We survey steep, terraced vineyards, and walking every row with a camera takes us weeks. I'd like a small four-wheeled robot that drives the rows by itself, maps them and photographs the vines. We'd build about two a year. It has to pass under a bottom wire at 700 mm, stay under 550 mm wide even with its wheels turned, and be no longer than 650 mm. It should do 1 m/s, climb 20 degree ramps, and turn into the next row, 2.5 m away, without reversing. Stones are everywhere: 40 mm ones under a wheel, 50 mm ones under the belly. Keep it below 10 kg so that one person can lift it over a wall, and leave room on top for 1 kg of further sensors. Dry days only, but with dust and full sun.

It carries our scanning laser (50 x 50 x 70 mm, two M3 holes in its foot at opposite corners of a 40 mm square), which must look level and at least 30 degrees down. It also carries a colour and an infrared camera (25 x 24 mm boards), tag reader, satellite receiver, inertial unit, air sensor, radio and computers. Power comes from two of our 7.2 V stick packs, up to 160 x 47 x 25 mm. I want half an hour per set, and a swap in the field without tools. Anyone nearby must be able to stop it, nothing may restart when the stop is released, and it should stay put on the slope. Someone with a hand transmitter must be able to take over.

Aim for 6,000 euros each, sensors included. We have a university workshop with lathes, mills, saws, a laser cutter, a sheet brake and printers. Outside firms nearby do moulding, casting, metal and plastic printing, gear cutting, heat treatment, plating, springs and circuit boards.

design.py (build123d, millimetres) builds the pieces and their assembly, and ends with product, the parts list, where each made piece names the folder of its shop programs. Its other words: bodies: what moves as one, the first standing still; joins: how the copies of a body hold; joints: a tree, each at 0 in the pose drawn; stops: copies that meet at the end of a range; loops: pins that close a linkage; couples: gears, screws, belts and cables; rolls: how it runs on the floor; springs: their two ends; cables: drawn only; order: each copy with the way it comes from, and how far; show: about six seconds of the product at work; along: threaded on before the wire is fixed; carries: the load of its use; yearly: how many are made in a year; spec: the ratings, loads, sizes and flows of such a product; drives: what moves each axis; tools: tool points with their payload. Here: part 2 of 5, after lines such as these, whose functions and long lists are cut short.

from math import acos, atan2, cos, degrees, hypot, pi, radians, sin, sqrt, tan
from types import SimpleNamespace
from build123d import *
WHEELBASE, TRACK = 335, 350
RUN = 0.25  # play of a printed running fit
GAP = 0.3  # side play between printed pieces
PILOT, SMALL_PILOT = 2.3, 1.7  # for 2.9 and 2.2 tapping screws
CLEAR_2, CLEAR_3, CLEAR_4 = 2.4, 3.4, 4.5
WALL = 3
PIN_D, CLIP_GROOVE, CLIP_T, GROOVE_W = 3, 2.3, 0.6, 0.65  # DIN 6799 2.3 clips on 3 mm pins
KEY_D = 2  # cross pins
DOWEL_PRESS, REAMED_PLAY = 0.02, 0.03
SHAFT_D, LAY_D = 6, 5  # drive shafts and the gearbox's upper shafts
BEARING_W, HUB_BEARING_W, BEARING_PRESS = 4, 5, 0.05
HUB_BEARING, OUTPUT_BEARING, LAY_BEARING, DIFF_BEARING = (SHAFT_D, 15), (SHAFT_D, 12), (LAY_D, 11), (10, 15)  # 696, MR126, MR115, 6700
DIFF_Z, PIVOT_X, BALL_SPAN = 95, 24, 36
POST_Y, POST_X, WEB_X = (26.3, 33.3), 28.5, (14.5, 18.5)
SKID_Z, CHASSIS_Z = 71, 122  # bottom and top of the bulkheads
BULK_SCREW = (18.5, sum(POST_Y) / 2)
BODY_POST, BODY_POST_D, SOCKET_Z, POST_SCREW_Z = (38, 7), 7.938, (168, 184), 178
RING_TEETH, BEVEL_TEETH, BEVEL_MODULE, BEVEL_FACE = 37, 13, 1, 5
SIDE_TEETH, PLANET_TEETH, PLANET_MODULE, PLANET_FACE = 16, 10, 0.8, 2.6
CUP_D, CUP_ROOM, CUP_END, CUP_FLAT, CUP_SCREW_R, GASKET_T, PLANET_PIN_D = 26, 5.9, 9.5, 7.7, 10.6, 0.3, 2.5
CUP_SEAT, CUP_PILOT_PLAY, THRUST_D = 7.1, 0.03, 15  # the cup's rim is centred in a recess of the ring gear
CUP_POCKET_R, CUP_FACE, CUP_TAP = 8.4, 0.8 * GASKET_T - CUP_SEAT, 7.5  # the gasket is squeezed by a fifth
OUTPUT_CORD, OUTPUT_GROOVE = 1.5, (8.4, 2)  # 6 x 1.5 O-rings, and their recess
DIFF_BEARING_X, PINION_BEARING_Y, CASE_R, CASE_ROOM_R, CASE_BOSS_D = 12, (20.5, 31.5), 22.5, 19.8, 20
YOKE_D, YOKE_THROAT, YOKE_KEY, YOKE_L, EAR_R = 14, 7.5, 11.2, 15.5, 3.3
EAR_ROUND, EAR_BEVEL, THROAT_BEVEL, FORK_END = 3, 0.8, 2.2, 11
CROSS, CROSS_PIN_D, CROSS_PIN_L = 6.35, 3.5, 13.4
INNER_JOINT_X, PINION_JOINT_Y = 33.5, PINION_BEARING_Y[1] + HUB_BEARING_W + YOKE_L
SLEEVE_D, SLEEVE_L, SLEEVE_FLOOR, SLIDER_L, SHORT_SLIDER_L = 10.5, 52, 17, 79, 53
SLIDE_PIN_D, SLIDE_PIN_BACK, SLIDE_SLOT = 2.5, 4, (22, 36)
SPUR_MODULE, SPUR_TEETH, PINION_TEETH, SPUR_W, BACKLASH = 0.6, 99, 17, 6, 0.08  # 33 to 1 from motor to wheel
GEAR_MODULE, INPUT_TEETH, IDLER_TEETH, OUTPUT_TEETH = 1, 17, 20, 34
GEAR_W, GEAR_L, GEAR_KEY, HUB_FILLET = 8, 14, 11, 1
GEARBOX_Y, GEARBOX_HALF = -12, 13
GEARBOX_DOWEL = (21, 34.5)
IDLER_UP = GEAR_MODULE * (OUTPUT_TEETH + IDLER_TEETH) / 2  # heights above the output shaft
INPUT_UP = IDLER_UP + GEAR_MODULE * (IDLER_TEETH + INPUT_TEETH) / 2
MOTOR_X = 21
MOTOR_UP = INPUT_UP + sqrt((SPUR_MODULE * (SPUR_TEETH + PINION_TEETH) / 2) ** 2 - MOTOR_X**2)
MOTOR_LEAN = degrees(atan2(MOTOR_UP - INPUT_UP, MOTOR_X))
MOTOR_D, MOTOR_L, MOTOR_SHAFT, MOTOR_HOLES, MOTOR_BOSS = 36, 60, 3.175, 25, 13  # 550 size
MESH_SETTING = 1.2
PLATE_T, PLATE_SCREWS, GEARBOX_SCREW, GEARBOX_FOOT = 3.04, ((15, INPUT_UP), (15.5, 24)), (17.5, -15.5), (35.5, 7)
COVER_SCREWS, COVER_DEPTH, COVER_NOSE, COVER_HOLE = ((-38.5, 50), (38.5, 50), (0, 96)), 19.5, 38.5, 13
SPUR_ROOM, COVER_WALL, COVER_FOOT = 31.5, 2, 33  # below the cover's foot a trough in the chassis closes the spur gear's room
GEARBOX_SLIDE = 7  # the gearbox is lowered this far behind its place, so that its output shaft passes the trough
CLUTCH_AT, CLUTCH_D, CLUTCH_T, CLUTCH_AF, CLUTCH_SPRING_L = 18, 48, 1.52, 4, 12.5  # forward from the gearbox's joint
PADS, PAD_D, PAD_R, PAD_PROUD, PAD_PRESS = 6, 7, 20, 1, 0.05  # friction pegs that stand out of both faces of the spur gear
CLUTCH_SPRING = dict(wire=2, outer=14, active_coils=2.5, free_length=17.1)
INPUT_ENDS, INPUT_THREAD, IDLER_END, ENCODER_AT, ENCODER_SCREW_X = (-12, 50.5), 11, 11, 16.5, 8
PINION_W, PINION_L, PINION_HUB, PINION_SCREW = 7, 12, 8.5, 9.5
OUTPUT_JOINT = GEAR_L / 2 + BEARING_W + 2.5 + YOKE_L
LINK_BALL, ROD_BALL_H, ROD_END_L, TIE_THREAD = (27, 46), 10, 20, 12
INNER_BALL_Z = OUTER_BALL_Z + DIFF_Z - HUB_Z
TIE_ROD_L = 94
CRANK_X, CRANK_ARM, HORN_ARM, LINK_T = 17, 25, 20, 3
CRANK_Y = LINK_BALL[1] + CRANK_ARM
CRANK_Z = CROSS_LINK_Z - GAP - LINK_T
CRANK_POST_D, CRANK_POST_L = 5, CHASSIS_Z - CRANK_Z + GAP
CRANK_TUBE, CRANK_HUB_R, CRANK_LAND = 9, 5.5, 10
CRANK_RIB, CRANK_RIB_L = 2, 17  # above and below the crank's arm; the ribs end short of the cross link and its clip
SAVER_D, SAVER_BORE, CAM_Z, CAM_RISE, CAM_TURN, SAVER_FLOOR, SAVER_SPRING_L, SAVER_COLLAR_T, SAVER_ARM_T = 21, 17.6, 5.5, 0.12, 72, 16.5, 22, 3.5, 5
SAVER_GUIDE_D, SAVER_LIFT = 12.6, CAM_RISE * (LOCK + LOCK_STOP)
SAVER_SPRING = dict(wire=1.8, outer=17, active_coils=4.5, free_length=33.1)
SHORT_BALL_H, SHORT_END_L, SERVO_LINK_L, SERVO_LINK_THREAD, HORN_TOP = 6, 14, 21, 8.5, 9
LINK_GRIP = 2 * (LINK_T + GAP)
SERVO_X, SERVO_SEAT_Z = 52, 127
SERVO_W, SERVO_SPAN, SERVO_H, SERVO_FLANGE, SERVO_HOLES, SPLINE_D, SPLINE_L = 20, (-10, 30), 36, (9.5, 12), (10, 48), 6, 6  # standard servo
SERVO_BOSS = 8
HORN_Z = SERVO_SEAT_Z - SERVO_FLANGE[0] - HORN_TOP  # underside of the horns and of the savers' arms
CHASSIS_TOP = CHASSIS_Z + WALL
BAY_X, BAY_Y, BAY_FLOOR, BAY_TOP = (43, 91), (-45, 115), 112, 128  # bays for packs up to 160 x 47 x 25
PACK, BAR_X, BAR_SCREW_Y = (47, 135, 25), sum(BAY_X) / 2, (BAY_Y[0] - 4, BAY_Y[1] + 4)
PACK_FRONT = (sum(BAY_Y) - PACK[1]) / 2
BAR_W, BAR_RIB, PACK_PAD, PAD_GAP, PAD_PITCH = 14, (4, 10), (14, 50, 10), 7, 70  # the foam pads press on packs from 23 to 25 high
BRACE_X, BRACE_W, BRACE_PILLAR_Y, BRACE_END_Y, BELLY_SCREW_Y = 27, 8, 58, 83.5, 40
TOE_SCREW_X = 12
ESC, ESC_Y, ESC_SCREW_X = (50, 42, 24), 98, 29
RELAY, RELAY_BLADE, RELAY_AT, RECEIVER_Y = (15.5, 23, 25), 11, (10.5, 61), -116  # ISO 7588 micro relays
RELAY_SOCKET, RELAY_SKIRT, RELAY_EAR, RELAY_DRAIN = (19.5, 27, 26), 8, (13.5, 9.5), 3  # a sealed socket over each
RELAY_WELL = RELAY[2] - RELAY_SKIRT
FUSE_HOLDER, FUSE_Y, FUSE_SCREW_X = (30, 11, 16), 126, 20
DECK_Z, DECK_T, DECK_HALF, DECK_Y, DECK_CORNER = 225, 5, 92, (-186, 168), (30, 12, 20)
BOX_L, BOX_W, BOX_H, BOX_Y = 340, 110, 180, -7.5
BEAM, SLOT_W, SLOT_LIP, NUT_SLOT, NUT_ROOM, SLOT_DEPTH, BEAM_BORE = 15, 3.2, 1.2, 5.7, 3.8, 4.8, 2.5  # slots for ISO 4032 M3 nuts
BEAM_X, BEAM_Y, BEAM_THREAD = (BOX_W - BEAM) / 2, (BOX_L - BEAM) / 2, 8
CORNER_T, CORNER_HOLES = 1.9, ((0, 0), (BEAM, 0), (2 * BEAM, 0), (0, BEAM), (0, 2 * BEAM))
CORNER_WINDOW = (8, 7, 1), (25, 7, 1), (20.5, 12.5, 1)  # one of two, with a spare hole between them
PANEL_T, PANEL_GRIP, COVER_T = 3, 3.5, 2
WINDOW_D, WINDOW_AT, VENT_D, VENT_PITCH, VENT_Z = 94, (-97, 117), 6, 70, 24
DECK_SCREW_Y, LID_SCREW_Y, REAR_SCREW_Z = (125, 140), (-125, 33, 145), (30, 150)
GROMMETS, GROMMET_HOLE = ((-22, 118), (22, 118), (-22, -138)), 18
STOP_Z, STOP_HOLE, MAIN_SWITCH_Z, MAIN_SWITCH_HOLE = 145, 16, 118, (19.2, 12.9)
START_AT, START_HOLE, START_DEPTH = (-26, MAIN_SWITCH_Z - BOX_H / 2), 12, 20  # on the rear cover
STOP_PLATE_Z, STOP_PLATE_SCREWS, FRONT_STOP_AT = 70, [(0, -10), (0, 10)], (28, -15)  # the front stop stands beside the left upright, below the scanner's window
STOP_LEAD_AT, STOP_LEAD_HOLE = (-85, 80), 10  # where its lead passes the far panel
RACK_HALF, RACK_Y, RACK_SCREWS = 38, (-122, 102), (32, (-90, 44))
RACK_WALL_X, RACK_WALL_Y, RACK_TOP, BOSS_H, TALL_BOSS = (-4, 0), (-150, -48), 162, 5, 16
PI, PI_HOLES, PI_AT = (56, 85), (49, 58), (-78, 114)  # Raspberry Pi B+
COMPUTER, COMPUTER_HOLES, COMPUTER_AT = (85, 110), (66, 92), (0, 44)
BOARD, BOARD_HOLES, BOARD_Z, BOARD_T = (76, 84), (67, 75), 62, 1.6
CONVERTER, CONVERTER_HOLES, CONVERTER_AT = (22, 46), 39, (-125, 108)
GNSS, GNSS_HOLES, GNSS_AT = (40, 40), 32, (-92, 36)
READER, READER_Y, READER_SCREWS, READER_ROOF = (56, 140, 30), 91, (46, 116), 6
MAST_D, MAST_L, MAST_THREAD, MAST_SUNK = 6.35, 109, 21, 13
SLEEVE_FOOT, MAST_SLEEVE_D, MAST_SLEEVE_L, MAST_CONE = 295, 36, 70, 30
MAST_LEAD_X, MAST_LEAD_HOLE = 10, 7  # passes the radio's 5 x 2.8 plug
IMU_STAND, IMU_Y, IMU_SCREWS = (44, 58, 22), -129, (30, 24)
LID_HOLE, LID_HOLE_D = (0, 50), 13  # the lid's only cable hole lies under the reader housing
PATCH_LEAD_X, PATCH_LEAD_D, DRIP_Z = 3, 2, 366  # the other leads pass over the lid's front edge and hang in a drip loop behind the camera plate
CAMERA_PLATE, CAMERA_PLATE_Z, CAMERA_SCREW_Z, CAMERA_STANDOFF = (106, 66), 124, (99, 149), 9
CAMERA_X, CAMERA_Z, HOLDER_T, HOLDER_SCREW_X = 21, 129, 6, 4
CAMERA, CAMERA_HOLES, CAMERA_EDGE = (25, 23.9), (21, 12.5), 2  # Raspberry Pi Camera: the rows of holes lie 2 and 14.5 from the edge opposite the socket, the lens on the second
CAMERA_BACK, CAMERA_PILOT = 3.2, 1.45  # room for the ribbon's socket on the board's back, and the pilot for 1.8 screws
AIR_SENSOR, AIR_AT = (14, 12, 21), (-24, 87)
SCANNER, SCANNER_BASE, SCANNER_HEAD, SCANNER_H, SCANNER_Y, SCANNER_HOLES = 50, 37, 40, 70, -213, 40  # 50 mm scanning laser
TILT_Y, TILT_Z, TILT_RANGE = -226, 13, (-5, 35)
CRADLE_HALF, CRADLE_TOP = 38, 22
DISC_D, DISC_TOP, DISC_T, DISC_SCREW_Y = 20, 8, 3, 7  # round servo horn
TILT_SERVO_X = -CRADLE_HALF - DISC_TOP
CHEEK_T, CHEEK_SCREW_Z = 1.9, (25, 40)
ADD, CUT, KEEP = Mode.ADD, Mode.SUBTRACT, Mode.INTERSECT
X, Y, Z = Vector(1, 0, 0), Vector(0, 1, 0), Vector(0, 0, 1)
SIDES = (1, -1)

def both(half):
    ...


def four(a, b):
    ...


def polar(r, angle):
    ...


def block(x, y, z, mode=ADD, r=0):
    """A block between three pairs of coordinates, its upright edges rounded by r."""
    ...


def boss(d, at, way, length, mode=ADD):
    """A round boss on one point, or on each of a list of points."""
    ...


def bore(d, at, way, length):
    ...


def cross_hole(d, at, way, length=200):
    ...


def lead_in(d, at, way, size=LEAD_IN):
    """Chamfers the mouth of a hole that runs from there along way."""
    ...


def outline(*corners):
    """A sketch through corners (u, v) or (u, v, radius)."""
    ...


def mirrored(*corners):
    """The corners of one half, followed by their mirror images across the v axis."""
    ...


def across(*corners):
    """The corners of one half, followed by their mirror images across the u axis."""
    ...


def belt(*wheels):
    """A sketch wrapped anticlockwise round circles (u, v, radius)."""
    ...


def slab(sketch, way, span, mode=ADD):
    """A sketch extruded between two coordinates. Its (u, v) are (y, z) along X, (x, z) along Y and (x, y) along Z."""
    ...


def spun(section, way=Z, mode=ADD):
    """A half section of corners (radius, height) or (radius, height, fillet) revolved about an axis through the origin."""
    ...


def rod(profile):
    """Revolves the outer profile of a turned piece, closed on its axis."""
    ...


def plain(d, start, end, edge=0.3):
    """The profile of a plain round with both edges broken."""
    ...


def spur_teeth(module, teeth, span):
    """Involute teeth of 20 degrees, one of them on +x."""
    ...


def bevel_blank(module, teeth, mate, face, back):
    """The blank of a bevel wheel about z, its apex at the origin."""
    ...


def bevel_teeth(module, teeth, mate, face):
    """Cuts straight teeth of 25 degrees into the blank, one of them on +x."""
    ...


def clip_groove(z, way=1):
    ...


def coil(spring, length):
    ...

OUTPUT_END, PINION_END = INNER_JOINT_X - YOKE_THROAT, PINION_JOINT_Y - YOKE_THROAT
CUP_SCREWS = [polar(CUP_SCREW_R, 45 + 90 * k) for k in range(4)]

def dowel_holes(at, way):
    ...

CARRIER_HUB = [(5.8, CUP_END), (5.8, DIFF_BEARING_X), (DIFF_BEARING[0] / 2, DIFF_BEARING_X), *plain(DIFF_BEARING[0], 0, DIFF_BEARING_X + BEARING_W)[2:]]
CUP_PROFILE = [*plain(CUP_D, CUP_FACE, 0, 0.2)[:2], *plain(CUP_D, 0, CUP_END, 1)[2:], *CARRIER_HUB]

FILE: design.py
def output_bore():
    """The side gear's bearing in either end of the carrier, with the recess for its O-ring."""
    cross_hole(SHAFT_D + REAMED_PLAY, (0, 0, 0), Z)
    bore(OUTPUT_GROOVE[0], (0, 0, 0), Z, CUP_ROOM + OUTPUT_GROOVE[1])


def make_diff_cup():
    """Holds the gears in thick silicone oil."""
    with BuildPart() as cup:
        rod(CUP_PROFILE)
        with BuildSketch(Plane.XY.offset(CUP_ROOM)):
            Circle(CUP_POCKET_R)
            Rectangle(2 * CUP_FLAT, CUP_D, mode=KEEP)
        extrude(amount=CUP_FACE - CUP_ROOM, mode=CUT)
        output_bore()
        cross_hole(PLANET_PIN_D + REAMED_PLAY, (0, 0, 0), X)  # the planets' pin is bonded in, which also keeps the oil in
        bore(2, [(x, y, CUP_FACE) for x, y in CUP_SCREWS], Z, CUP_TAP)
    return cup.part


def make_diff_gasket():
    with BuildPart() as gasket:
        with BuildSketch():
            Circle(CUP_D / 2)
            Circle(CUP_POCKET_R, mode=CUT)
            with Locations(*CUP_SCREWS):
                Circle(CLEAR_2 / 2, mode=CUT)
        extrude(amount=GASKET_T)
    return gasket.part


# The bevel gears are bought as the spares that are sold for this class of truck, with their shafts and holes; cup, case and yokes follow their sizes.
def make_ring_gear():
    with BuildPart() as gear:
        bevel_blank(BEVEL_MODULE, RING_TEETH, BEVEL_TEETH, BEVEL_FACE, CUP_END)
        bore(CUP_D + CUP_PILOT_PLAY, (0, 0, 0), Z, CUP_SEAT)
        boss(THRUST_D, (0, 0, CUP_ROOM), Z, CUP_END - CUP_ROOM)
        rod(CARRIER_HUB)
        output_bore()
        cross_hole(CLEAR_2, CUP_SCREWS, Z)
        bevel_teeth(BEVEL_MODULE, RING_TEETH, BEVEL_TEETH, BEVEL_FACE)
    return gear.part


def make_bevel_pinion():
    with BuildPart() as gear:
        bevel_blank(BEVEL_MODULE, BEVEL_TEETH, RING_TEETH, BEVEL_FACE, PINION_BEARING_Y[0] - 1)
        rod([(4, PINION_BEARING_Y[0] - 1), (4, PINION_BEARING_Y[0]), (SHAFT_D / 2, PINION_BEARING_Y[0]), *plain(SHAFT_D, 0, PINION_END)[2:]])
        cross_hole(KEY_D, (0, 0, PINION_JOINT_Y - YOKE_KEY), X)
        bevel_teeth(BEVEL_MODULE, BEVEL_TEETH, RING_TEETH, BEVEL_FACE)
    return gear.part


def make_side_gear():
    with BuildPart() as gear:
        bevel_blank(PLANET_MODULE, SIDE_TEETH, PLANET_TEETH, PLANET_FACE, CUP_ROOM - 0.15)
        rod([(SHAFT_D / 2, CUP_ROOM - 1), *plain(SHAFT_D, 0, OUTPUT_END)[2:]])
        cross_hole(KEY_D, (0, 0, INNER_JOINT_X - YOKE_KEY), X)
        bevel_teeth(PLANET_MODULE, SIDE_TEETH, PLANET_TEETH, PLANET_FACE)
    return gear.part


def make_planet_gear():
    with BuildPart() as gear:
        bevel_blank(PLANET_MODULE, PLANET_TEETH, SIDE_TEETH, PLANET_FACE, CUP_FLAT - 0.15)
        cross_hole(PLANET_PIN_D + 0.06, (0, 0, 0), Z)
        bevel_teeth(PLANET_MODULE, PLANET_TEETH, SIDE_TEETH, PLANET_FACE)
    return gear.part


# ======================================================================== Cross joints and sliding shafts
EAR_GAP = CROSS / 2 + 0.15
EAR_SECTION = [(YOKE_D / 2 + 1, EAR_R), (EAR_GAP + EAR_BEVEL, EAR_R), (EAR_GAP, EAR_R - EAR_BEVEL)]  # the bevels let the joint bend 45 degrees
FORK_TIP = [(YOKE_D / 2 - 1.2, -EAR_R), (YOKE_D / 2, -1)]
YOKE_PROFILE = [*FORK_TIP, (YOKE_D / 2, YOKE_L - 2.3), (YOKE_D / 2 - 1.8, YOKE_L - 0.5), (4, YOKE_L - 0.5), (4, YOKE_L)]
YOKE_BORE = SLEEVE_BORE = SHAFT_D + REAMED_PLAY
SLOT_PLAY = 0.1


def shank_profile(d, length):
    """A fork's blank that runs on into a tube or rod."""
    return [*FORK_TIP, (YOKE_D / 2, FORK_END - 1), (d / 2, FORK_END + 2), *plain(d, 0, length, 0.5)[2:]]


def fork(profile, pin_d):
    """Two ears on the x axis round a joint's centre, cut from a turned blank that points along +z."""
    half, ear = YOKE_D / 2, across(*EAR_SECTION)
    rod(profile)
    slab(outline((half + 1, half + 1), (-half - 1, half + 1), *[(-x, y) for x, y in ear], (-half - 1, -half - 1), (half + 1, -half - 1), *reversed(ear)), Z, (-half, YOKE_THROAT), CUT)
    side = [(EAR_R, -EAR_R, EAR_ROUND), (EAR_R, YOKE_THROAT), (half - THROAT_BEVEL, YOKE_THROAT), (half + 1, YOKE_THROAT + THROAT_BEVEL + 1), (half + 1, profile[-1][1])]
    slab(outline(*mirrored(*side)), X, both(half + 1), KEEP)
    cross_hole(pin_d + REAMED_PLAY, (0, 0, 0), X)


def make_drive_yoke():
    with BuildPart() as yoke:
        fork(YOKE_PROFILE, CROSS_PIN_D)
        bore(YOKE_BORE, (0, 0, YOKE_THROAT), Z, YOKE_L)
        cross_hole(KEY_D, (0, 0, YOKE_KEY), Y)
    return yoke.part


def make_shaft_sleeve():
    """The slider's pin runs in its slot."""
    with BuildPart() as sleeve:
        fork(shank_profile(SLEEVE_D, SLEEVE_L), KEY_D)
        bore(SLEEVE_BORE, (0, 0, SLEEVE_FLOOR), Z, SLEEVE_L)
        with BuildSketch(Plane.YZ), Locations((0, sum(SLIDE_SLOT) / 2)):
            SlotCenterToCenter(SLIDE_SLOT[1] - SLIDE_SLOT[0], SLIDE_PIN_D + SLOT_PLAY, 90)
        extrude(amount=SLEEVE_D, both=True, mode=CUT)
    return sleeve.part


SLIDER_D = SHAFT_D - 0.03


def slider(length):
    with BuildPart() as shaft:
        fork(shank_profile(SLIDER_D, length), KEY_D)
        cross_hole(SLIDE_PIN_D - DOWEL_PRESS, (0, 0, length - SLIDE_PIN_BACK), X)
    return shaft.part


def make_shaft_slider():
    return slider(SLIDER_L)


def make_short_slider():  # for the front centre shaft
    return slider(SHORT_SLIDER_L)


def make_cross_block():
    with BuildPart() as cube:
        Box(CROSS, CROSS, CROSS)
        cross_hole(CROSS_PIN_D, (0, 0, 0), Z)
        cross_hole(KEY_D - DOWEL_PRESS, (0, 0, 0), X)
    return cube.part


CROSS_PIN_PROFILE = plain(CROSS_PIN_D - 0.02, *both(CROSS_PIN_L / 2))


def make_cross_pin():  # the thin pin passes through it and locks it
    with BuildPart() as pin:
        rod(CROSS_PIN_PROFILE)
        cross_hole(KEY_D + REAMED_PLAY, (0, 0, 0), X)
    return pin.part


# ======================================================================== Gearbox
# Its pieces lie about the output shaft: x across, y up, and z forward from the joint of the two halves.
SHAFT_HEIGHTS = (0, IDLER_UP, INPUT_UP)
PLATE_TAPS = [*COVER_SCREWS, *[(side * x, y) for side in SIDES for x, y in PLATE_SCREWS]]
GEARBOX_SCREWS = [(side * GEARBOX_SCREW[0], GEARBOX_SCREW[1]) for side in SIDES]
GEARBOX_DOWELS = [(side * GEARBOX_DOWEL[0], GEARBOX_DOWEL[1]) for side in SIDES]


def gearbox_half(way):
    """The shell on one side of the joint, with three bearing seats, screw ears and feet."""
    span, floor, foot = (0, way * GEARBOX_HALF), CHASSIS_TOP - DIFF_Z, GEARBOX_FOOT[0]
    slab(belt((0, 0, 21.5), (0, INPUT_UP, 13)), Z, span)
    for side in SIDES:
        slab(outline((0, floor), (side * (foot + 4), floor), (side * (foot + 4), floor + 9, 2), (0, floor + 9)), Z, span)
        bore(PILOT, (side * foot, floor, way * GEARBOX_FOOT[1]), Y, 9)
    boss(7.6, [*PLATE_TAPS[3:], *GEARBOX_SCREWS], Z * way, GEARBOX_HALF)
    for y, teeth, (_, seat) in zip(SHAFT_HEIGHTS, (OUTPUT_TEETH, IDLER_TEETH, INPUT_TEETH), (OUTPUT_BEARING, LAY_BEARING, LAY_BEARING)):
        bore(GEAR_MODULE * (teeth + 2) + 1.4, (0, y, 0), Z * way, GEAR_L / 2)
        bore(seat, (0, y, 0), Z * way, GEAR_L / 2 + BEARING_W)
        lead_in(seat, (0, y, way * GEAR_L / 2), Z * way)
        bore(seat - 1.8, (0, y, 0), Z * way, GEAR_L / 2 + BEARING_W + 0.5 if y == IDLER_UP else GEARBOX_HALF)
    cross_hole(CLEAR_3, PLATE_TAPS[3:], Z)
    cross_hole(PILOT if way > 0 else CLEAR_3, GEARBOX_SCREWS, Z)
    dowel_holes(GEARBOX_DOWELS, Z * way)


def make_gearbox_front():
    with BuildPart() as half:
        gearbox_half(1)
    return half.part


def make_gearbox_rear():
    with BuildPart() as half:
        gearbox_half(-1)
        for side in SIDES:
            boss(5, (side * ENCODER_SCREW_X, INPUT_UP, -GEARBOX_HALF), -Z, ENCODER_AT - GEARBOX_HALF)
            bore(SMALL_PILOT, (side * ENCODER_SCREW_X, INPUT_UP, -ENCODER_AT), Z, 6.5)
    return half.part


def gear_profile(teeth, shaft):
    """The blank of a gearbox wheel: teeth, a hub for the cross pin, and a collar for each bearing."""
    collar, tip, hub = shaft / 2 + 1, GEAR_MODULE * (teeth + 2) / 2, shaft / 2 + 3
    return [(collar, 0), (collar, 0.5), (tip, 0.5), (tip, 0.5 + GEAR_W), (hub, 0.5 + GEAR_W, HUB_FILLET), (hub, GEAR_L - 0.5), (collar, GEAR_L - 0.5), (collar, GEAR_L)]


def gearbox_wheel(teeth, shaft):
    with BuildPart() as wheel:
        profile = gear_profile(teeth, shaft)
        web = profile[4][0] + HUB_FILLET + 0.5
        rod([*profile[:2], (web, 0.5), (web, 0.5 + GEAR_W), *profile[4:]])
        cross_hole(KEY_D, (0, 0, GEAR_KEY), X)
        spur_teeth(GEAR_MODULE, teeth, (0.5, 0.5 + GEAR_W))
        cross_hole(shaft + 0.02, (0, 0, 0), Z)
    return wheel.part


def make_input_gear():
    return gearbox_wheel(INPUT_TEETH, LAY_D)


def make_idler_gear():
    return gearbox_wheel(IDLER_TEETH, LAY_D)


def make_output_gear():
    return gearbox_wheel(OUTPUT_TEETH, SHAFT_D)


GEAR_KEY_AT = GEAR_KEY - GEAR_L / 2
INPUT_PROFILE = [*plain(LAY_D, *INPUT_ENDS)[:2], *plain(LAY_D, *INPUT_ENDS, 0.6)[2:]]
IDLER_PROFILE = plain(LAY_D, *both(IDLER_END))
OUTPUT_PROFILE = plain(SHAFT_D, *both(OUTPUT_JOINT - YOKE_THROAT))
OUTPUT_KEYS = (YOKE_KEY - OUTPUT_JOINT, GEAR_KEY_AT, OUTPUT_JOINT - YOKE_KEY)


def make_input_shaft():
    with BuildPart() as shaft:
        rod(INPUT_PROFILE)
        for side in SIDES:
            block(both(LAY_D), (side * CLUTCH_AF / 2, side * LAY_D), (CLUTCH_AT, INPUT_ENDS[1]), CUT)
        cross_hole(KEY_D, (0, 0, GEAR_KEY_AT), X)
    return shaft.part


def make_idler_shaft():
    with BuildPart() as shaft:
        rod(IDLER_PROFILE)
        cross_hole(KEY_D, (0, 0, GEAR_KEY_AT), X)
    return shaft.part


def make_output_shaft():
    with BuildPart() as shaft:
        rod(OUTPUT_PROFILE)
        for z in OUTPUT_KEYS:
            cross_hole(KEY_D, (0, 0, z), X)
    return shaft.part


SPUR_BORE, SPUR_SEAT, SPUR_SHOULDER = 9, LAY_BEARING[1] - BEARING_PRESS, (SPUR_W - BEARING_W) / 2
PAD_HOLES, PAD_PROFILE = [polar(PAD_R, 360 * k / PADS) for k in range(PADS)], plain(PAD_D + PAD_PRESS, -PAD_PROUD, SPUR_W + PAD_PROUD)
PINION_BORE = MOTOR_SHAFT + 0.02


def make_spur_gear():
    """Carries the friction pegs; in a slip it turns on its own ball bearing, and nothing rubs on the acetal."""
    with BuildPart() as wheel:
        spur_teeth(SPUR_MODULE, SPUR_TEETH, (0, SPUR_W))
        cross_hole(SPUR_BORE, (0, 0, 0), Z)
        bore(SPUR_SEAT, (0, 0, SPUR_SHOULDER), Z, SPUR_W)
        lead_in(SPUR_SEAT, (0, 0, SPUR_W), -Z)
        cross_hole(PAD_D, PAD_HOLES, Z)
    return wheel.part


def make_motor_pinion():
    with BuildPart() as wheel:
        spur_teeth(SPUR_MODULE, PINION_TEETH, (0, PINION_W))
        rod([(PINION_HUB / 2, PINION_W), *plain(PINION_HUB, 0, PINION_L)[2:]])
        cross_hole(PINION_BORE, (0, 0, 0), Z)
        cross_hole(3, (0, 0, PINION_SCREW), X)
    return wheel.part


def make_clutch_plate():
    with BuildPart() as plate:
        with BuildSketch() as key:
            Circle(LAY_D / 2 + 0.08)
            Rectangle(CLUTCH_D, CLUTCH_AF + 0.15, mode=KEEP)
        boss(CLUTCH_D, (0, 0, 0), Z, CLUTCH_T)
        extrude(key.sketch, CLUTCH_T, mode=CUT)
    return plate.part


def make_clutch_pad():
    """A friction peg: its ends rub on the two steel plates, which take the heat."""
    with BuildPart() as peg:
        rod(PAD_PROFILE)
    return peg.part


def make_clutch_spring():
    return coil(CLUTCH_SPRING, CLUTCH_SPRING_L)


def spur_room(more):
    """The outline round the spur gear and both motors."""
    return belt((0, INPUT_UP, SPUR_ROOM + more), (MOTOR_X, MOTOR_UP, 16.5 + more), (-MOTOR_X, MOTOR_UP, 16.5 + more))


MOTOR_SCREWS = [(side * (MOTOR_X + u), MOTOR_UP + v) for side in SIDES for u, v in (polar(MOTOR_HOLES / 2, MOTOR_LEAN + turn) for turn in both(90))]


def make_motor_plate():
    with BuildPart() as plate:
        with BuildSketch():
            right, top = COVER_SCREWS[1:]
            add(belt((0, INPUT_UP, SPUR_ROOM + COVER_WALL), (*right, 4.5), (MOTOR_X, MOTOR_UP, 19.5), (*top, 4.5), (-MOTOR_X, MOTOR_UP, 19.5), (*COVER_SCREWS[0], 4.5)))
            with Locations((0, INPUT_UP)):
                Circle(4, mode=CUT)
            for side in SIDES:
                with Locations((side * MOTOR_X, MOTOR_UP)):
                    SlotCenterToCenter(MESH_SETTING, MOTOR_BOSS + GAP, side * MOTOR_LEAN, mode=CUT)
                with Locations(*[screw for screw in MOTOR_SCREWS if side * screw[0] > 0]):
                    SlotCenterToCenter(MESH_SETTING, CLEAR_3, side * MOTOR_LEAN, mode=CUT)
            with Locations(*PLATE_TAPS):
                Circle(1.5, mode=CUT)
        extrude(amount=PLATE_T)
    return plate.part


def make_gear_cover():
    """Open below, so that it slides off forward over the chassis."""
    with BuildPart() as cover:
        slab(spur_room(COVER_WALL), Z, (0, COVER_DEPTH))
        fillet(cover.faces().sort_by(Axis.Z)[-1].edges(), 3)
        boss(26, (0, INPUT_UP, 0), Z, COVER_NOSE)
        fillet(cover.faces().sort_by(Axis.Z)[-1].edges(), 3)
        for x, y in COVER_SCREWS:
            slab(belt((x, y, 4), (0.8 * x, y - 8 * (x == 0), 4.5)), Z, (0, WALL))
            bore(CLEAR_3, (x, y, 0), Z, WALL)
        slab(spur_room(0), Z, (0, COVER_DEPTH - COVER_WALL), CUT)
        bore(22, (0, INPUT_UP, 0), Z, COVER_NOSE - COVER_WALL)
        block(both(2 * SPUR_ROOM), (0, COVER_FOOT), (0, COVER_NOSE), CUT)
        cross_hole(COVER_HOLE, (0, INPUT_UP, 0), Z)  # for a socket on the clutch's nut
    return cover.part


# ======================================================================== Steering
def lever(length, z, hub, hole, tip=4, thickness=LINK_T):
    """A flat arm along +y with a hole at its tip."""
    slab(belt((0, 0, hub), (0, length, tip)), Z, (z, z + thickness))
    cross_hole(hole, (0, length, 0), Z)


CAM_TOP = CAM_Z + CAM_RISE * CAM_TURN
SAVER_COLLAR_Z = SAVER_FLOOR + SAVER_SPRING_L
SAVER_CLIP_Z = SAVER_COLLAR_Z + SAVER_COLLAR_T
CRANK_L, CRANK_BORE, LINK_BORE = CRANK_POST_L - 2 * GAP, CRANK_POST_D + REAMED_PLAY, PIN_D + REAMED_PLAY


def saver_ridge():
    """One of the cam's two ridges, on +y; its flanks are helical."""
    inside, outside = CRANK_TUBE / 2 - 1, SAVER_D / 2 + 1
    with BuildPart() as ridge:
        for angle in range(-CAM_TURN, CAM_TURN + 1, 12):
            flank = CAM_Z + CAM_RISE * abs(angle)
            with BuildSketch(Plane.YZ.rotated((0, 0, angle))):
                Polygon((inside, flank), (outside, flank), (outside, CAM_TOP + 1), (inside, CAM_TOP + 1), align=None)
        loft(ruled=True)
    return ridge.part


def make_bell_crank():
    """Steering arm and tube; the saver's ridges sit in the valleys of its collar."""
    clip, r, ridge = SAVER_CLIP_Z, CRANK_TUBE / 2, saver_ridge()
    low, high, end, tip = -CRANK_RIB, LINK_T + CRANK_RIB, -CRANK_RIB_L, -CRANK_ARM - 5
    with BuildPart() as arm:
        lever(-CRANK_ARM, low, CRANK_HUB_R, LINK_BORE, thickness=high - low)
        slab(outline((7, 0), (7, high), (end + 3, high), (end, LINK_T, 3), (tip, LINK_T), (tip, 0), (end - 3.5, 0, 3), (end, low), (-7, low), (-5, 0)), X, both(SAVER_D), KEEP)
    with BuildPart() as crank:
        rod([(CRANK_HUB_R, LINK_T), (SAVER_D / 2, LINK_T + 1.5), (SAVER_D / 2, CAM_TOP)])
        with PolarLocations(0, 2):
            add(ridge, mode=CUT)
        block(both(0.5), both(SAVER_D), (CAM_Z - 0.5, CAM_TOP), CUT)  # the ridges bear on their flanks, not on their tips
        rod([(r, 0), (r, clip), (3.5, clip), (3.5, clip + 0.95), (r, clip + 0.95), *plain(CRANK_TUBE, 0, CRANK_L, 0.5)[2:]])
        add(arm.part)
        cross_hole(CRANK_BORE, (0, 0, 0), Z)
        bore(CRANK_POST_D + 0.4, (0, 0, CRANK_LAND), Z, CRANK_L - 2 * CRANK_LAND)
        lead_in(CRANK_BORE, (0, 0, CRANK_L), -Z, 0.3)
    return crank.part


def make_saver_arm():
    """A cup round the spring. Its guide on the crank's tube reaches above the link's ball, so that the link cannot cock it."""
    top, guide_top, ridge = HORN_Z - CRANK_Z + SAVER_ARM_T, SAVER_COLLAR_Z - SAVER_LIFT - GAP, saver_ridge()
    with BuildPart() as arm:
        boss(SAVER_D, (0, 0, top), -Z, top - CAM_TOP - GAP)
        with PolarLocations(0, 2):
            add(ridge)
        boss(SAVER_D, (0, 0, 0), Z, top, KEEP)
        lever(HORN_ARM, HORN_Z - CRANK_Z, SAVER_D / 2 - 1, 4, 4.5, SAVER_ARM_T)  # for an M3 insert
        bore(SAVER_BORE, (0, 0, SAVER_FLOOR), Z, top)
        rod([(SAVER_GUIDE_D / 2, SAVER_FLOOR), *plain(SAVER_GUIDE_D, 0, guide_top, 0.5)[2:]])
        cross_hole(CRANK_TUBE + RUN, (0, 0, 0), Z)
        lead_in(SAVER_BORE, (0, 0, top), -Z)
    return arm.part


def make_saver_collar():
    with BuildPart() as collar:
        rod(plain(SAVER_BORE - 2 * GAP, 0, SAVER_COLLAR_T))
        cross_hole(CRANK_TUBE + RUN, (0, 0, 0), Z)
    return collar.part


def make_saver_spring():
    return coil(SAVER_SPRING, SAVER_SPRING_L)


CRANK_POST_PROFILE, CRANK_POST_TAP = plain(CRANK_POST_D, 0, CRANK_POST_L, 0.2), 9


def make_crank_post():
    with BuildPart() as post:
        rod(CRANK_POST_PROFILE)
        bore(3, (0, 0, 0), Z, CRANK_POST_TAP)
        bore(3, (0, 0, CRANK_POST_L), -Z, CRANK_POST_TAP)
    return post.part


def make_cross_link():
    with BuildPart() as link:
        slab(belt((-LINK_BALL[0], 0, 4), (LINK_BALL[0], 0, 4)), Z, (0, PLATE_T))
        cross_hole(LINK_BORE, [(x, 0, 0) for x in both(CRANK_X)], Z)
        cross_hole(3.2, [(x, 0, 0) for x in both(LINK_BALL[0])], Z)
    return link.part


def make_servo_link():  # M3 at both ends; its length is set so that the two servos do not work against each other
    with BuildPart() as link:
        rod(plain(3, *both(SERVO_LINK_L / 2), 0.4))
    return link.part


LINK_PIN_PROFILE = [*plain(PIN_D, -LINK_GRIP - 2, 0)[:2], *reversed(clip_groove(-LINK_GRIP, -1)), (PIN_D / 2, 0), (2.5, 0), *plain(5, 0, 1)[2:]]


def make_link_pin():
    with BuildPart() as pin:
        rod(LINK_PIN_PROFILE)
    return pin.part


def make_tie_rod():  # M4 at both ends
    with BuildPart() as stem:
        rod(plain(4, *both(TIE_ROD_L / 2), 0.5))
    return stem.part


def make_toe_block():
    """Stands on the rear skid plate and holds the inner ends of the toe links."""
    height = INNER_BALL_Z - ROD_BALL_H / 2 - SKID_Z
    with BuildPart() as anchor:
        slab(belt((-LINK_BALL[0], 0, 4), (LINK_BALL[0], 0, 4)), Z, (0, height))
        for side in SIDES:
            bore(4, (side * LINK_BALL[0], 0, height), -Z, 8)
            bore(PILOT, (side * TOE_SCREW_X, 0, 0), Z, 9)
    return anchor.part


# ======================================================================== Chassis
SERVO_SCREWS = [(x, sum(SERVO_SPAN) / 2 + y) for x, y in four(SERVO_HOLES[0] / 2, SERVO_HOLES[1] / 2)]
BAR_Z = BAY_FLOOR + PACK[2] + PAD_GAP


def make_chassis():
    """Plate with a battery bay along each side; its underside is z = 0."""
    end, crank_y = WHEELBASE / 2 - POST_Y[0] + 1, CRANK_Y - WHEELBASE / 2
    floor, rim = BAY_FLOOR - CHASSIS_Z, BAY_TOP - CHASSIS_Z
    plan = lambda less: outline(*mirrored((0, less - end), (24 - less, less - end, 3), (28 - less / 2, 10 + less - end, 8), (70 - less, less - 120, 14), (70 - less, -68, 20), (BAY_X[1] + WALL - less, BAY_Y[0] - 8 + less, 8),
                                          (BAY_X[1] + WALL - less, BAY_Y[1] + 9 - less, 8), (28 - less / 2, end - 10 - less, 8), (24 - less, end - less, 3), (0, end - less)))
    servo_y, seat = crank_y + sum(SERVO_SPAN) / 2, SERVO_SEAT_Z - CHASSIS_Z
    with BuildPart() as chassis:
        slab(plan(0), Z, (0, rim))
        slab(plan(WALL), Z, (WALL, rim), CUT)
        block(both(26), both(end), (WALL, rim), CUT)
        block((BAY_X[0] - WALL, BAY_X[1] + WALL), (BAY_Y[0] - WALL, BAY_Y[1] + WALL), (floor - WALL, rim), r=4)
        boss(9, [(BAR_X, y, 0) for y in BAR_SCREW_Y], Z, BAR_Z - CHASSIS_Z)
        block(BAY_X, BAY_Y, (floor, BAR_Z - CHASSIS_Z), CUT, 1)
        with BuildSketch(Plane.XY.offset(floor)), Locations((sum(BAY_X) / 2, sum(BAY_Y) / 2)), GridLocations(0, 32, 1, 4):
            RectangleRounded(28, 22, 4)  # cooling slots under the pack
        extrude(amount=-WALL, mode=CUT)
        block((SERVO_X - 12, SERVO_X + 12), (servo_y - 28, servo_y + 28), (seat - SERVO_BOSS, seat), r=2)
        block((SERVO_X - SERVO_W / 2 - GAP, SERVO_X + SERVO_W / 2 + GAP), (crank_y + SERVO_SPAN[0] - GAP, crank_y + SERVO_SPAN[1] + GAP), both(20), CUT)
        boss(8, [(ESC_SCREW_X, ESC_Y, WALL), (FUSE_SCREW_X, FUSE_Y, WALL)], -Z, 8)
        slab(Pos(0, RELAY_AT[1]) * plate(2 * RELAY_AT[0] + RELAY_SOCKET[0], RELAY_SOCKET[1], 2), Z, (0, WALL + RELAY_WELL))  # a drained well for each relay
        slab(Pos(*RELAY_AT) * plate(RELAY[0] + 2 * GAP, RELAY[1] + 2 * GAP, 1), Z, (WALL, WALL + RELAY_WELL), CUT)
        bore(RELAY_DRAIN, (RELAY_AT[0], RELAY_AT[1] - RELAY[1] / 2 + 1, 0), Z, WALL)
        front = GEARBOX_Y - GEARBOX_HALF
        block(both(26), (front - 1, GEARBOX_Y + OUTPUT_JOINT - YOKE_THROAT + GEARBOX_SLIDE + 2), both(20), CUT, 2)
        spur = (0, front - PLATE_T, DIFF_Z + INPUT_UP - CHASSIS_Z)
        with BuildSketch(Plane.XZ.offset(-spur[1])), Locations((0, spur[2])):  # the trough under the spur gear
            Circle(SPUR_ROOM + COVER_WALL)
            with Locations((0, COVER_FOOT - GAP - INPUT_UP)):
                Rectangle(3 * SPUR_ROOM, 2 * SPUR_ROOM, align=(Align.CENTER, Align.MIN), mode=CUT)
        extrude(amount=COVER_DEPTH)
        bore(2 * SPUR_ROOM, spur, -Y, COVER_DEPTH - COVER_WALL)
        block(both(SPUR_ROOM), (spur[1] - GAP, front + 1), both(20), CUT)
        bore(4, [(BAR_X, y, BAR_Z - CHASSIS_Z) for y in BAR_SCREW_Y], -Z, 8)  # for M3 inserts
        cross_hole(PILOT, [(ESC_SCREW_X, ESC_Y, 0), (FUSE_SCREW_X, FUSE_Y, 0), *[(SERVO_X + x, crank_y + y, 0) for x, y in SERVO_SCREWS]], Z)
        screws = [(x, y + way * pitch, 0) for way in SIDES for x, y, pitch in ((BULK_SCREW[0], 0, WHEELBASE / 2 - BULK_SCREW[1]), (BRACE_X, 0, BRACE_PILLAR_Y), (GEARBOX_FOOT[0], GEARBOX_Y, GEARBOX_FOOT[1]))]
        cross_hole(CLEAR_3, [(CRANK_X, crank_y, 0), *screws], Z)
        split(bisect_by=Plane.YZ, keep=Keep.TOP)
        mirror(about=Plane.YZ)
        posts = [(side * (RELAY_AT[0] + RELAY_EAR[0]), RELAY_AT[1] + side * RELAY_EAR[1], WALL + RELAY_WELL) for side in SIDES]
        boss(8, posts, -Z, RELAY_WELL)
        bore(PILOT, posts, -Z, 9)
    return chassis.part


def make_lower_brace():  # a truss between the skid plates and the chassis
    height, end = CHASSIS_Z - SKID_Z, BRACE_END_Y + 5
    with BuildPart() as brace:
        slab(outline(*mirrored((0, 0), (end, 0), (end, 9, 3), (BRACE_PILLAR_Y + 14, 18, 10), (BRACE_PILLAR_Y + 4, height), (BRACE_PILLAR_Y - 6, height), (BRACE_PILLAR_Y - 10, 30, 10), (22, 9, 20), (0, 9))), X, both(BRACE_W / 2))
        for way in SIDES:
            slab(outline((way * 36, 10, 2), (way * (end - 13), 10, 2), (way * BRACE_PILLAR_Y, 32, 3)), X, both(BRACE_W), CUT)
            bore(PILOT, (0, way * BRACE_PILLAR_Y, height), -Z, 11)
            for y in (BRACE_END_Y, BELLY_SCREW_Y):
                bore(PILOT, (0, way * y, 0), Z, 7.5)
    return brace.part


def make_belly_plate():
    with BuildPart() as plate:
        block(both(BRACE_X + 5), both(BRACE_END_Y - 9), (-WALL, 0), r=3)
        cross_hole(CLEAR_3, four(BRACE_X, BELLY_SCREW_Y), Z)
    return plate.part


def make_battery_bar():
    """Spans the middle of the pack, and presses on it with two foam pads."""
    (front, rear), (rib, high) = BAR_SCREW_Y, BAR_RIB
    with BuildPart() as bar:
        slab(belt(*[(0, y, BAR_W / 2) for y in BAR_SCREW_Y]), Z, (0, WALL))
        slab(outline((front + 7, WALL), (rear - 7, WALL), (rear - 20, WALL + high, 10), (front + 20, WALL + high, 10)), X, both(rib / 2))
        cross_hole(CLEAR_3, [(0, y, 0) for y in BAR_SCREW_Y], Z)
    return bar.part


def make_pack_pad():
    return sheet(plate(*PACK_PAD[:2], 2), PACK_PAD[2], {})


PACK_SPACER_L = PACK_FRONT - BAY_Y[0]


def make_pack_spacer():
    """Fills one end of the bay beside a short pack, and is left out for a long one; the bar keeps it in."""
    half, top = (BAY_X[1] - BAY_X[0]) / 2 - GAP, BAR_Z - BAY_FLOOR - GAP
    with BuildPart() as spacer:
        slab(outline(*mirrored((half, 0), (half, 12, 2), (BAR_RIB[0], 12, 3), (BAR_RIB[0], top, 1))), Y, both(PACK_SPACER_L / 2 - GAP))
        block(both(half), both(PACK_SPACER_L / 2 - GAP), (0, top), KEEP, 1.5)
    return spacer.part


# ======================================================================== Deck and box
# The box's pieces are placed from the middle of its foot, which stands on the deck.
DECK_POSTS = four(BODY_POST[0], WHEELBASE / 2 - BODY_POST[1])
BRACKET_HOLES = [(BEAM_X - BODY_POST[0], y + BODY_POST[1] - WHEELBASE / 2) for y in DECK_SCREW_Y]  # from the post
DECK_SCREWS = [spot for y in DECK_SCREW_Y for spot in four(BEAM_X, y)]
RACK_HOLES = [(side * RACK_SCREWS[0], y) for side in SIDES for y in RACK_SCREWS[1]]
DECK_HOLES = [*DECK_SCREWS, *[(x, BOX_Y + y) for x, y in RACK_HOLES]]

HEAD_HOLE = 8.5  # the heads of the posts' screws stand free in the deck


def sheet(sketch, thickness, holes):
    """A flat piece with round holes, given as {diameter: [centres]}."""
    with BuildPart() as flat:
        with BuildSketch():
            add(sketch)
            for d, centres in holes.items():
                with Locations(*centres):
                    Circle(d / 2, mode=CUT)
        extrude(amount=thickness)
    return flat.part


def plate(width, length, r):
    return outline(*[(x, y, r) for x, y in mirrored((width / 2, -length / 2), (width / 2, length / 2))])


def make_deck():
    """It lies between the frame and the four brackets, and carries neither."""
    (front, rear), (in_x, in_front, in_rear) = DECK_Y, DECK_CORNER
    edge = outline(*mirrored((DECK_HALF - in_x, front, 10), (DECK_HALF, front + in_front, 10), (DECK_HALF, rear - in_rear, 4), (DECK_HALF - in_x, rear, 10)))
    return sheet(edge, DECK_T, {CLEAR_4: DECK_HOLES, HEAD_HOLE: DECK_POSTS, GROMMET_HOLE: [(x, BOX_Y + y) for x, y in GROMMETS]})


def make_deck_bracket():
    """Joins a post, at the origin, to the frame's long bar; turned over it serves the other side."""
    inner, outer = BRACKET_HOLES
    return sheet(belt((0, 0, 7), (*inner, 7), (outer[0], 0, 7)), PLATE_T, {CLEAR_4: [(0, 0)], CLEAR_3: BRACKET_HOLES})


def beam_section():
    """The corners of the 15 x 15 extrusion, with a nut slot in each side."""
    slot = [(SLOT_W / 2, 0), (SLOT_W / 2, SLOT_LIP), (NUT_SLOT / 2, SLOT_LIP), (NUT_SLOT / 2, NUT_ROOM), (SLOT_W / 2, NUT_ROOM), (SLOT_W / 2, SLOT_DEPTH)]
    side = [(BEAM / 2 - 0.6, 0), *slot, *[(-u, v) for u, v in reversed(slot)], (0.6 - BEAM / 2, 0)]
    corners, turned = [], [(u, BEAM / 2 - v) for u, v in side]
    for _ in range(4):
        corners += turned
        turned = [(-v, u) for u, v in turned]
    return corners


def beam(length, tapped=False):
    with BuildPart() as bar:
        slab(outline(*beam_section()), Z, both(length / 2))
        cross_hole(BEAM_BORE, (0, 0, 0), Z, length)
        for end in SIDES if tapped else ():
            bore(3, (0, 0, end * length / 2), -Z * end, BEAM_THREAD)
    return bar.part


LONG_BAR, UPRIGHT_BAR = BOX_L - 2 * BEAM, BOX_H - 2 * BEAM


def make_long_bar():
    return beam(LONG_BAR)


def make_upright_bar():
    return beam(UPRIGHT_BAR)


def make_cross_bar():
    return beam(BOX_W, tapped=True)


def make_corner_plate():
    edge = belt(*[(*CORNER_HOLES[k], BEAM / 2 - 0.5) for k in (0, 2, 4)])
    windows = [outline(*CORNER_WINDOW), outline(*[(v, u, r) for u, v, r in reversed(CORNER_WINDOW)])]
    return sheet(edge - windows, CORNER_T, {3.2: [*CORNER_HOLES, (BEAM, BEAM)]})


def panel_outline():
    """Sits in the inner slots of the frame; its corners are notched to clear the cross bars."""
    y, z = LONG_BAR / 2 - 0.2, UPRIGHT_BAR / 2 - 0.2
    half = [(y, -z - PANEL_GRIP), (y, -z), (y + PANEL_GRIP, -z), (y + PANEL_GRIP, z), (y, z), (y, z + PANEL_GRIP)]
    return outline(*mirrored(*half))


VENTS = [((k - 1.5) * VENT_PITCH, VENT_Z - BOX_H / 2) for k in range(4)]


def make_window_panel():
    return sheet(panel_outline(), PANEL_T, {VENT_D: VENTS, WINDOW_D: [(WINDOW_AT[0], WINDOW_AT[1] - BOX_H / 2)]})


def make_far_panel():
    return sheet(panel_outline(), PANEL_T, {VENT_D: VENTS, STOP_LEAD_HOLE: [(STOP_LEAD_AT[0], STOP_LEAD_AT[1] - BOX_H / 2)]})


LID_SCREWS = [(x, y) for x in both(BEAM_X) for y in LID_SCREW_Y]
READER_HOLES = [(x, READER_Y + y) for x, y in four(READER_SCREWS[0] / 2, READER_SCREWS[1] / 2)]
IMU_HOLES = [(side * IMU_SCREWS[0] / 2, IMU_Y + IMU_SCREWS[1] / 2 + 6) for side in SIDES]
REAR_SCREWS = [(side * BEAM_X, z - BOX_H / 2) for side in SIDES for z in REAR_SCREW_Z]


def make_lid():
    return sheet(plate(BOX_W, BOX_L, 2), COVER_T, {CLEAR_3: [*LID_SCREWS, *READER_HOLES, *IMU_HOLES], LID_HOLE_D: [LID_HOLE]})


def make_rear_cover():
    with BuildSketch() as edge:
        add(plate(BOX_W, BOX_H - 1, 2))
        with Locations((0, MAIN_SWITCH_Z - BOX_H / 2)):
            Rectangle(*MAIN_SWITCH_HOLE, mode=CUT)
    return sheet(edge.sketch, COVER_T, {CLEAR_3: REAR_SCREWS + pattern(BOARD_HOLES, (0, BOARD_Z - BOX_H / 2)), STOP_HOLE + 0.2: [(0, STOP_Z - BOX_H / 2)], START_HOLE + 0.2: [START_AT]})


def make_stop_plate():
    """Carries the front stop beside the frame."""
    (low, high), r = STOP_PLATE_SCREWS, BEAM / 2 - 1
    return sheet(belt((*low, r), (*FRONT_STOP_AT, 13), (*high, r)), CORNER_T, {CLEAR_3: STOP_PLATE_SCREWS, STOP_HOLE + 0.2: [FRONT_STOP_AT]})


def pattern(pitch, at=(0, 0)):
    return [(at[0] + u, at[1] + v) for u, v in four(pitch[0] / 2, pitch[1] / 2)]


PI_SCREWS, CONVERTER_SCREWS = pattern(PI_HOLES, (0, 10)), [(0, v) for v in both(CONVERTER_HOLES / 2)]
GNSS_SCREWS = [(u, u) for u in both(GNSS_HOLES / 2)]
COMPUTER_Z = 18


def make_board_rack():
    """A tray for the main computer, with a wall that carries boards on both faces."""
    (right, left), shift = RACK_WALL_X, lambda holes, at, way: [(at[0] + way * u, at[1] + v) for u, v in holes]
    on_right = shift(PI_SCREWS, PI_AT, -1) + shift(CONVERTER_SCREWS, CONVERTER_AT, -1) + shift(GNSS_SCREWS, GNSS_AT, -1)
    on_left = shift(PI_SCREWS, PI_AT, 1) + shift(CONVERTER_SCREWS, CONVERTER_AT, 1)
    with BuildPart() as rack:
        block(both(RACK_HALF), RACK_Y, (0, WALL), r=6)
        block(both(24), (RACK_WALL_Y[1] + 24, RACK_Y[1] - 22), (0, WALL), CUT, 6)
        slab(outline((RACK_Y[0], 0), (RACK_WALL_Y[1], 0), (RACK_WALL_Y[1], RACK_TOP, 6), (RACK_WALL_Y[0], RACK_TOP, 6), (RACK_WALL_Y[0], 70, 6), (RACK_Y[0], 45, 10)), X, RACK_WALL_X)
        for y in (RACK_Y[0] + 2, RACK_WALL_Y[1] - 2 - WALL):
            slab(outline((left, 0), (RACK_HALF - 12, 0), (left, 62)), Y, (y, y + WALL))
        boss(7, pattern(COMPUTER_HOLES, COMPUTER_AT), Z, COMPUTER_Z)
        boss(6, [(right, y, z) for y, z in on_right], -X, BOSS_H)
        boss(6, [(left, y, z) for y, z in on_left], X, BOSS_H)
        boss(7, [(right, y, z) for y, z in shift(CONVERTER_SCREWS, CONVERTER_AT, -1)], -X, TALL_BOSS)
        cross_hole(SMALL_PILOT, [(0, y, z) for y, z in sorted({*on_right, *on_left})], X, 50)
        bore(PILOT, [(x, y, COMPUTER_Z) for x, y in pattern(COMPUTER_HOLES, COMPUTER_AT)], -Z, 10)
        bore(CLEAR_3, RACK_HOLES, Z, WALL)
    return rack.part


def make_power_board():
    return sheet(plate(*BOARD, 2), BOARD_T, {3.2: pattern(BOARD_HOLES)})


# ======================================================================== On the lid
def make_reader_housing():
    """The pale block under the mast, open below."""
    width, length, height = READER
    with BuildPart() as housing:
        block(both(width / 2), both(length / 2), (0, height), r=1.5)
        chamfer(housing.faces().sort_by(Axis.Z)[-1].edges(), 0.5)
        block(both(width / 2 - 2.5), both(length / 2 - 2.5), (0, height - READER_ROOF), CUT, 2)
        boss(8, pattern(READER_SCREWS), Z, height - 1)
        cross_hole(CLEAR_3, pattern(READER_SCREWS), Z)
        cross_hole(6.4, (0, 0, 0), Z)
        cross_hole(MAST_LEAD_HOLE, (MAST_LEAD_X, 0, 0), Z)
    return housing.part


MAST_PROFILE = [*plain(6, 0, 0, 0.6)[:2], (3, MAST_THREAD), (MAST_D / 2, MAST_THREAD + 0.3), (MAST_D / 2, MAST_L - MAST_THREAD - 0.3), (3, MAST_L - MAST_THREAD), *plain(6, 0, MAST_L, 0.6)[2:]]


def make_mast():  # M6 at both ends
    with BuildPart() as stem:
        rod(MAST_PROFILE)
    return stem.part


MAST_SOCKET, CAP_SPIGOT, CAP_SCREW_DOWN = 12, 7, 4  # a screw on the far side holds the cap


def make_mast_sleeve():
    """The black body on the mast; it holds the radio."""
    r, top = MAST_SLEEVE_D / 2, MAST_SLEEVE_L
    with BuildPart() as sleeve:
        spun([(0, 0), (6, 0), (8, MAST_CONE / 2, 25), (r, MAST_CONE, 14), (r, top - 7, 10), (r + 1, top - 3), (r + 1, top), (r - 2, top), (r - 2, MAST_CONE + 2), (0, MAST_CONE + 2)])
        bore(7, (0, 0, 0), Z, MAST_SOCKET + 3)
        bore(MAST_LEAD_HOLE, (MAST_LEAD_X, 0, 0), Z, MAST_CONE + 2)
        bore(CLEAR_2, (0, 0, top - CAP_SCREW_DOWN), X, r + 1)
        bore(5, (r, 0, top - CAP_SCREW_DOWN), X, 2)
    return sleeve.part


SLEEVE_CAP_PROFILE = [*plain(MAST_SLEEVE_D - 4 - RUN, -CAP_SPIGOT, 0, 0.5)[:2], ((MAST_SLEEVE_D - 4 - RUN) / 2, 0), (MAST_SLEEVE_D / 2 + 1, 0), *plain(MAST_SLEEVE_D + 2, 0, 1.5, 0.5)[2:]]
ANTENNA_HOLE = 6.5


def make_sleeve_cap():
    with BuildPart() as cap:
        rod(SLEEVE_CAP_PROFILE)
        cross_hole(ANTENNA_HOLE, (0, 0, 0), Z)
        bore(18, (0, 0, -5), -Z, CAP_SPIGOT)
        bore(SMALL_PILOT, (MAST_SLEEVE_D / 2, 0, -CAP_SCREW_DOWN), -X, 8)
    return cap.part


IMU_AT, IMU_BOARD, IMU_BOSS = (0, -10), (36, 34), 3
IMU_BOARD_SCREWS = [(side * IMU_SCREWS[0] / 2, side * IMU_SCREWS[1] / 2) for side in SIDES]


def make_imu_stand():
    """A dark foot with a back wall, which keeps the inertial unit clear of the frame."""
    width, length, height = IMU_STAND
    with BuildPart() as stand:
        block(both(width / 2), both(length / 2), (0, WALL), r=2)
        block(both(width / 2), (length / 2 - WALL, length / 2), (0, height), r=1)
        boss(6, [(x, IMU_AT[1] + y) for x, y in IMU_BOARD_SCREWS], Z, WALL + IMU_BOSS)
        cross_hole(SMALL_PILOT, [(x, IMU_AT[1] + y) for x, y in IMU_BOARD_SCREWS], Z)
        cross_hole(CLEAR_3, [(x, y - IMU_Y) for x, y in IMU_HOLES], Z)
        block([PATCH_LEAD_X + x for x in both(PATCH_LEAD_D / 2 + GAP)], both(length), (0, PATCH_LEAD_D), CUT)  # holds the patch antenna's lead down
    return stand.part


# ======================================================================== Sensors at the front
CAMERA_SCREWS = [(side * BEAM_X, z - CAMERA_PLATE_Z) for side in SIDES for z in CAMERA_SCREW_Z]
CAMERA_UP, RIBBON_SLOT = CAMERA_Z - CAMERA_PLATE_Z, (19, 4)
LENS_UP = CAMERA_EDGE + CAMERA_HOLES[1] - CAMERA[1] / 2  # from the middle of the board
CAMERA_PILLARS = pattern(CAMERA_HOLES, (0, LENS_UP - CAMERA_HOLES[1] / 2))


def make_camera_plate():
    half, high, tab, low = CAMERA_PLATE[0] / 2, CAMERA_PLATE[1] / 2, AIR_SENSOR[0] / 2, AIR_AT[1] - AIR_SENSOR[2] / 2 - CAMERA_PLATE_Z
    with BuildSketch() as edge:
        add(outline((half, -high, 2), (half, high, 2), (-half, high, 2), (-half, -high, 2), (AIR_AT[0] - tab, -high, 2), (AIR_AT[0] - tab, low, 2), (AIR_AT[0] + tab, low, 2), (AIR_AT[0] + tab, -high, 2)))
        with Locations(*[(side * CAMERA_X, CAMERA_UP + 20) for side in SIDES]):
            SlotOverall(*RIBBON_SLOT, mode=CUT)
    return sheet(edge.sketch, PANEL_T, {CLEAR_3: CAMERA_SCREWS, CLEAR_2: [(x, CAMERA_UP) for x in both(HOLDER_SCREW_X)]})


STANDOFF_PROFILE = plain(6.2, 0, CAMERA_STANDOFF, 0.2)


def make_plate_spacer():
    with BuildPart() as spacer:
        rod(STANDOFF_PROFILE)
        cross_hole(3.2, (0, 0, 0), Z)
    return spacer.part


def make_camera_holder():
    """Two white pads and the bridge between them; each camera stands on four pillars."""
    wide, high = (size / 2 + 0.4 for size in CAMERA)
    with BuildPart() as holder:
        block(both(CAMERA_X), both(6), (0, HOLDER_T + 2.5))
        for side in SIDES:
            block((side * (CAMERA_X - 14.5), side * (CAMERA_X + 14.5)), both(14), (0, HOLDER_T + 1.5), r=1.5)
            block((side * (CAMERA_X - wide), side * (CAMERA_X + wide)), (-high, 15), (HOLDER_T, 2 * HOLDER_T), CUT)
            block((side * (CAMERA_X - 11.5), side * (CAMERA_X + 11.5)), (-11, 15), (HOLDER_T - CAMERA_BACK, HOLDER_T), CUT)
            pillars = [(side * CAMERA_X + x, y) for x, y in CAMERA_PILLARS]
            boss(4.5, pillars, Z, HOLDER_T)
            cross_hole(CAMERA_PILOT, pillars, Z)
            bore(SMALL_PILOT, (side * HOLDER_SCREW_X, 0, 0), Z, HOLDER_T + 1.3)
    return holder.part


SCANNER_SCREWS = [(u, u) for u in both(SCANNER_HOLES / 2)]


def make_scanner_cradle():
    """About the tilt axis, which is x; open below."""
    middle = SCANNER_Y - TILT_Y
    rear, front = middle + SCANNER / 2, middle - SCANNER / 2
    side = lambda less: outline((rear + less, CRADLE_TOP - less), (front + less / 2, CRADLE_TOP - less, 2), (front - 11 + less, CRADLE_TOP - 10 - less / 2, 2), (front - 11 + less, -9 - less), (8 + less, -9 - less), (rear + less, 8))
    with BuildPart() as cradle:
        slab(side(0), X, both(CRADLE_HALF))
        slab(side(WALL), X, both(CRADLE_HALF - WALL), CUT)
        boss(9, (CRADLE_HALF, 0, 0), -X, LINK_GRIP - CHEEK_T - 2 * GAP)
        bore(6.4, (-CRADLE_HALF, 0, 0), X, WALL)
        bore(CLEAR_3, [(-CRADLE_HALF, y, 0) for y in both(DISC_SCREW_Y)], X, WALL)
        bore(4, [(CRADLE_HALF, y, 0) for y in both(DISC_SCREW_Y)], -X, WALL)  # for the driver
        cross_hole(PIN_D + 0.2, (0, 0, 0), X)
        bore(CLEAR_3, [(x, middle + y, 10) for x, y in SCANNER_SCREWS], Z, CRADLE_TOP)
    return cradle.part


FRONT_FACE = -BOX_L / 2 - TILT_Y  # the frame's front, from the tilt axis
TILT_SEAT_X, MOUNT_T = TILT_SERVO_X - SERVO_FLANGE[1], 4
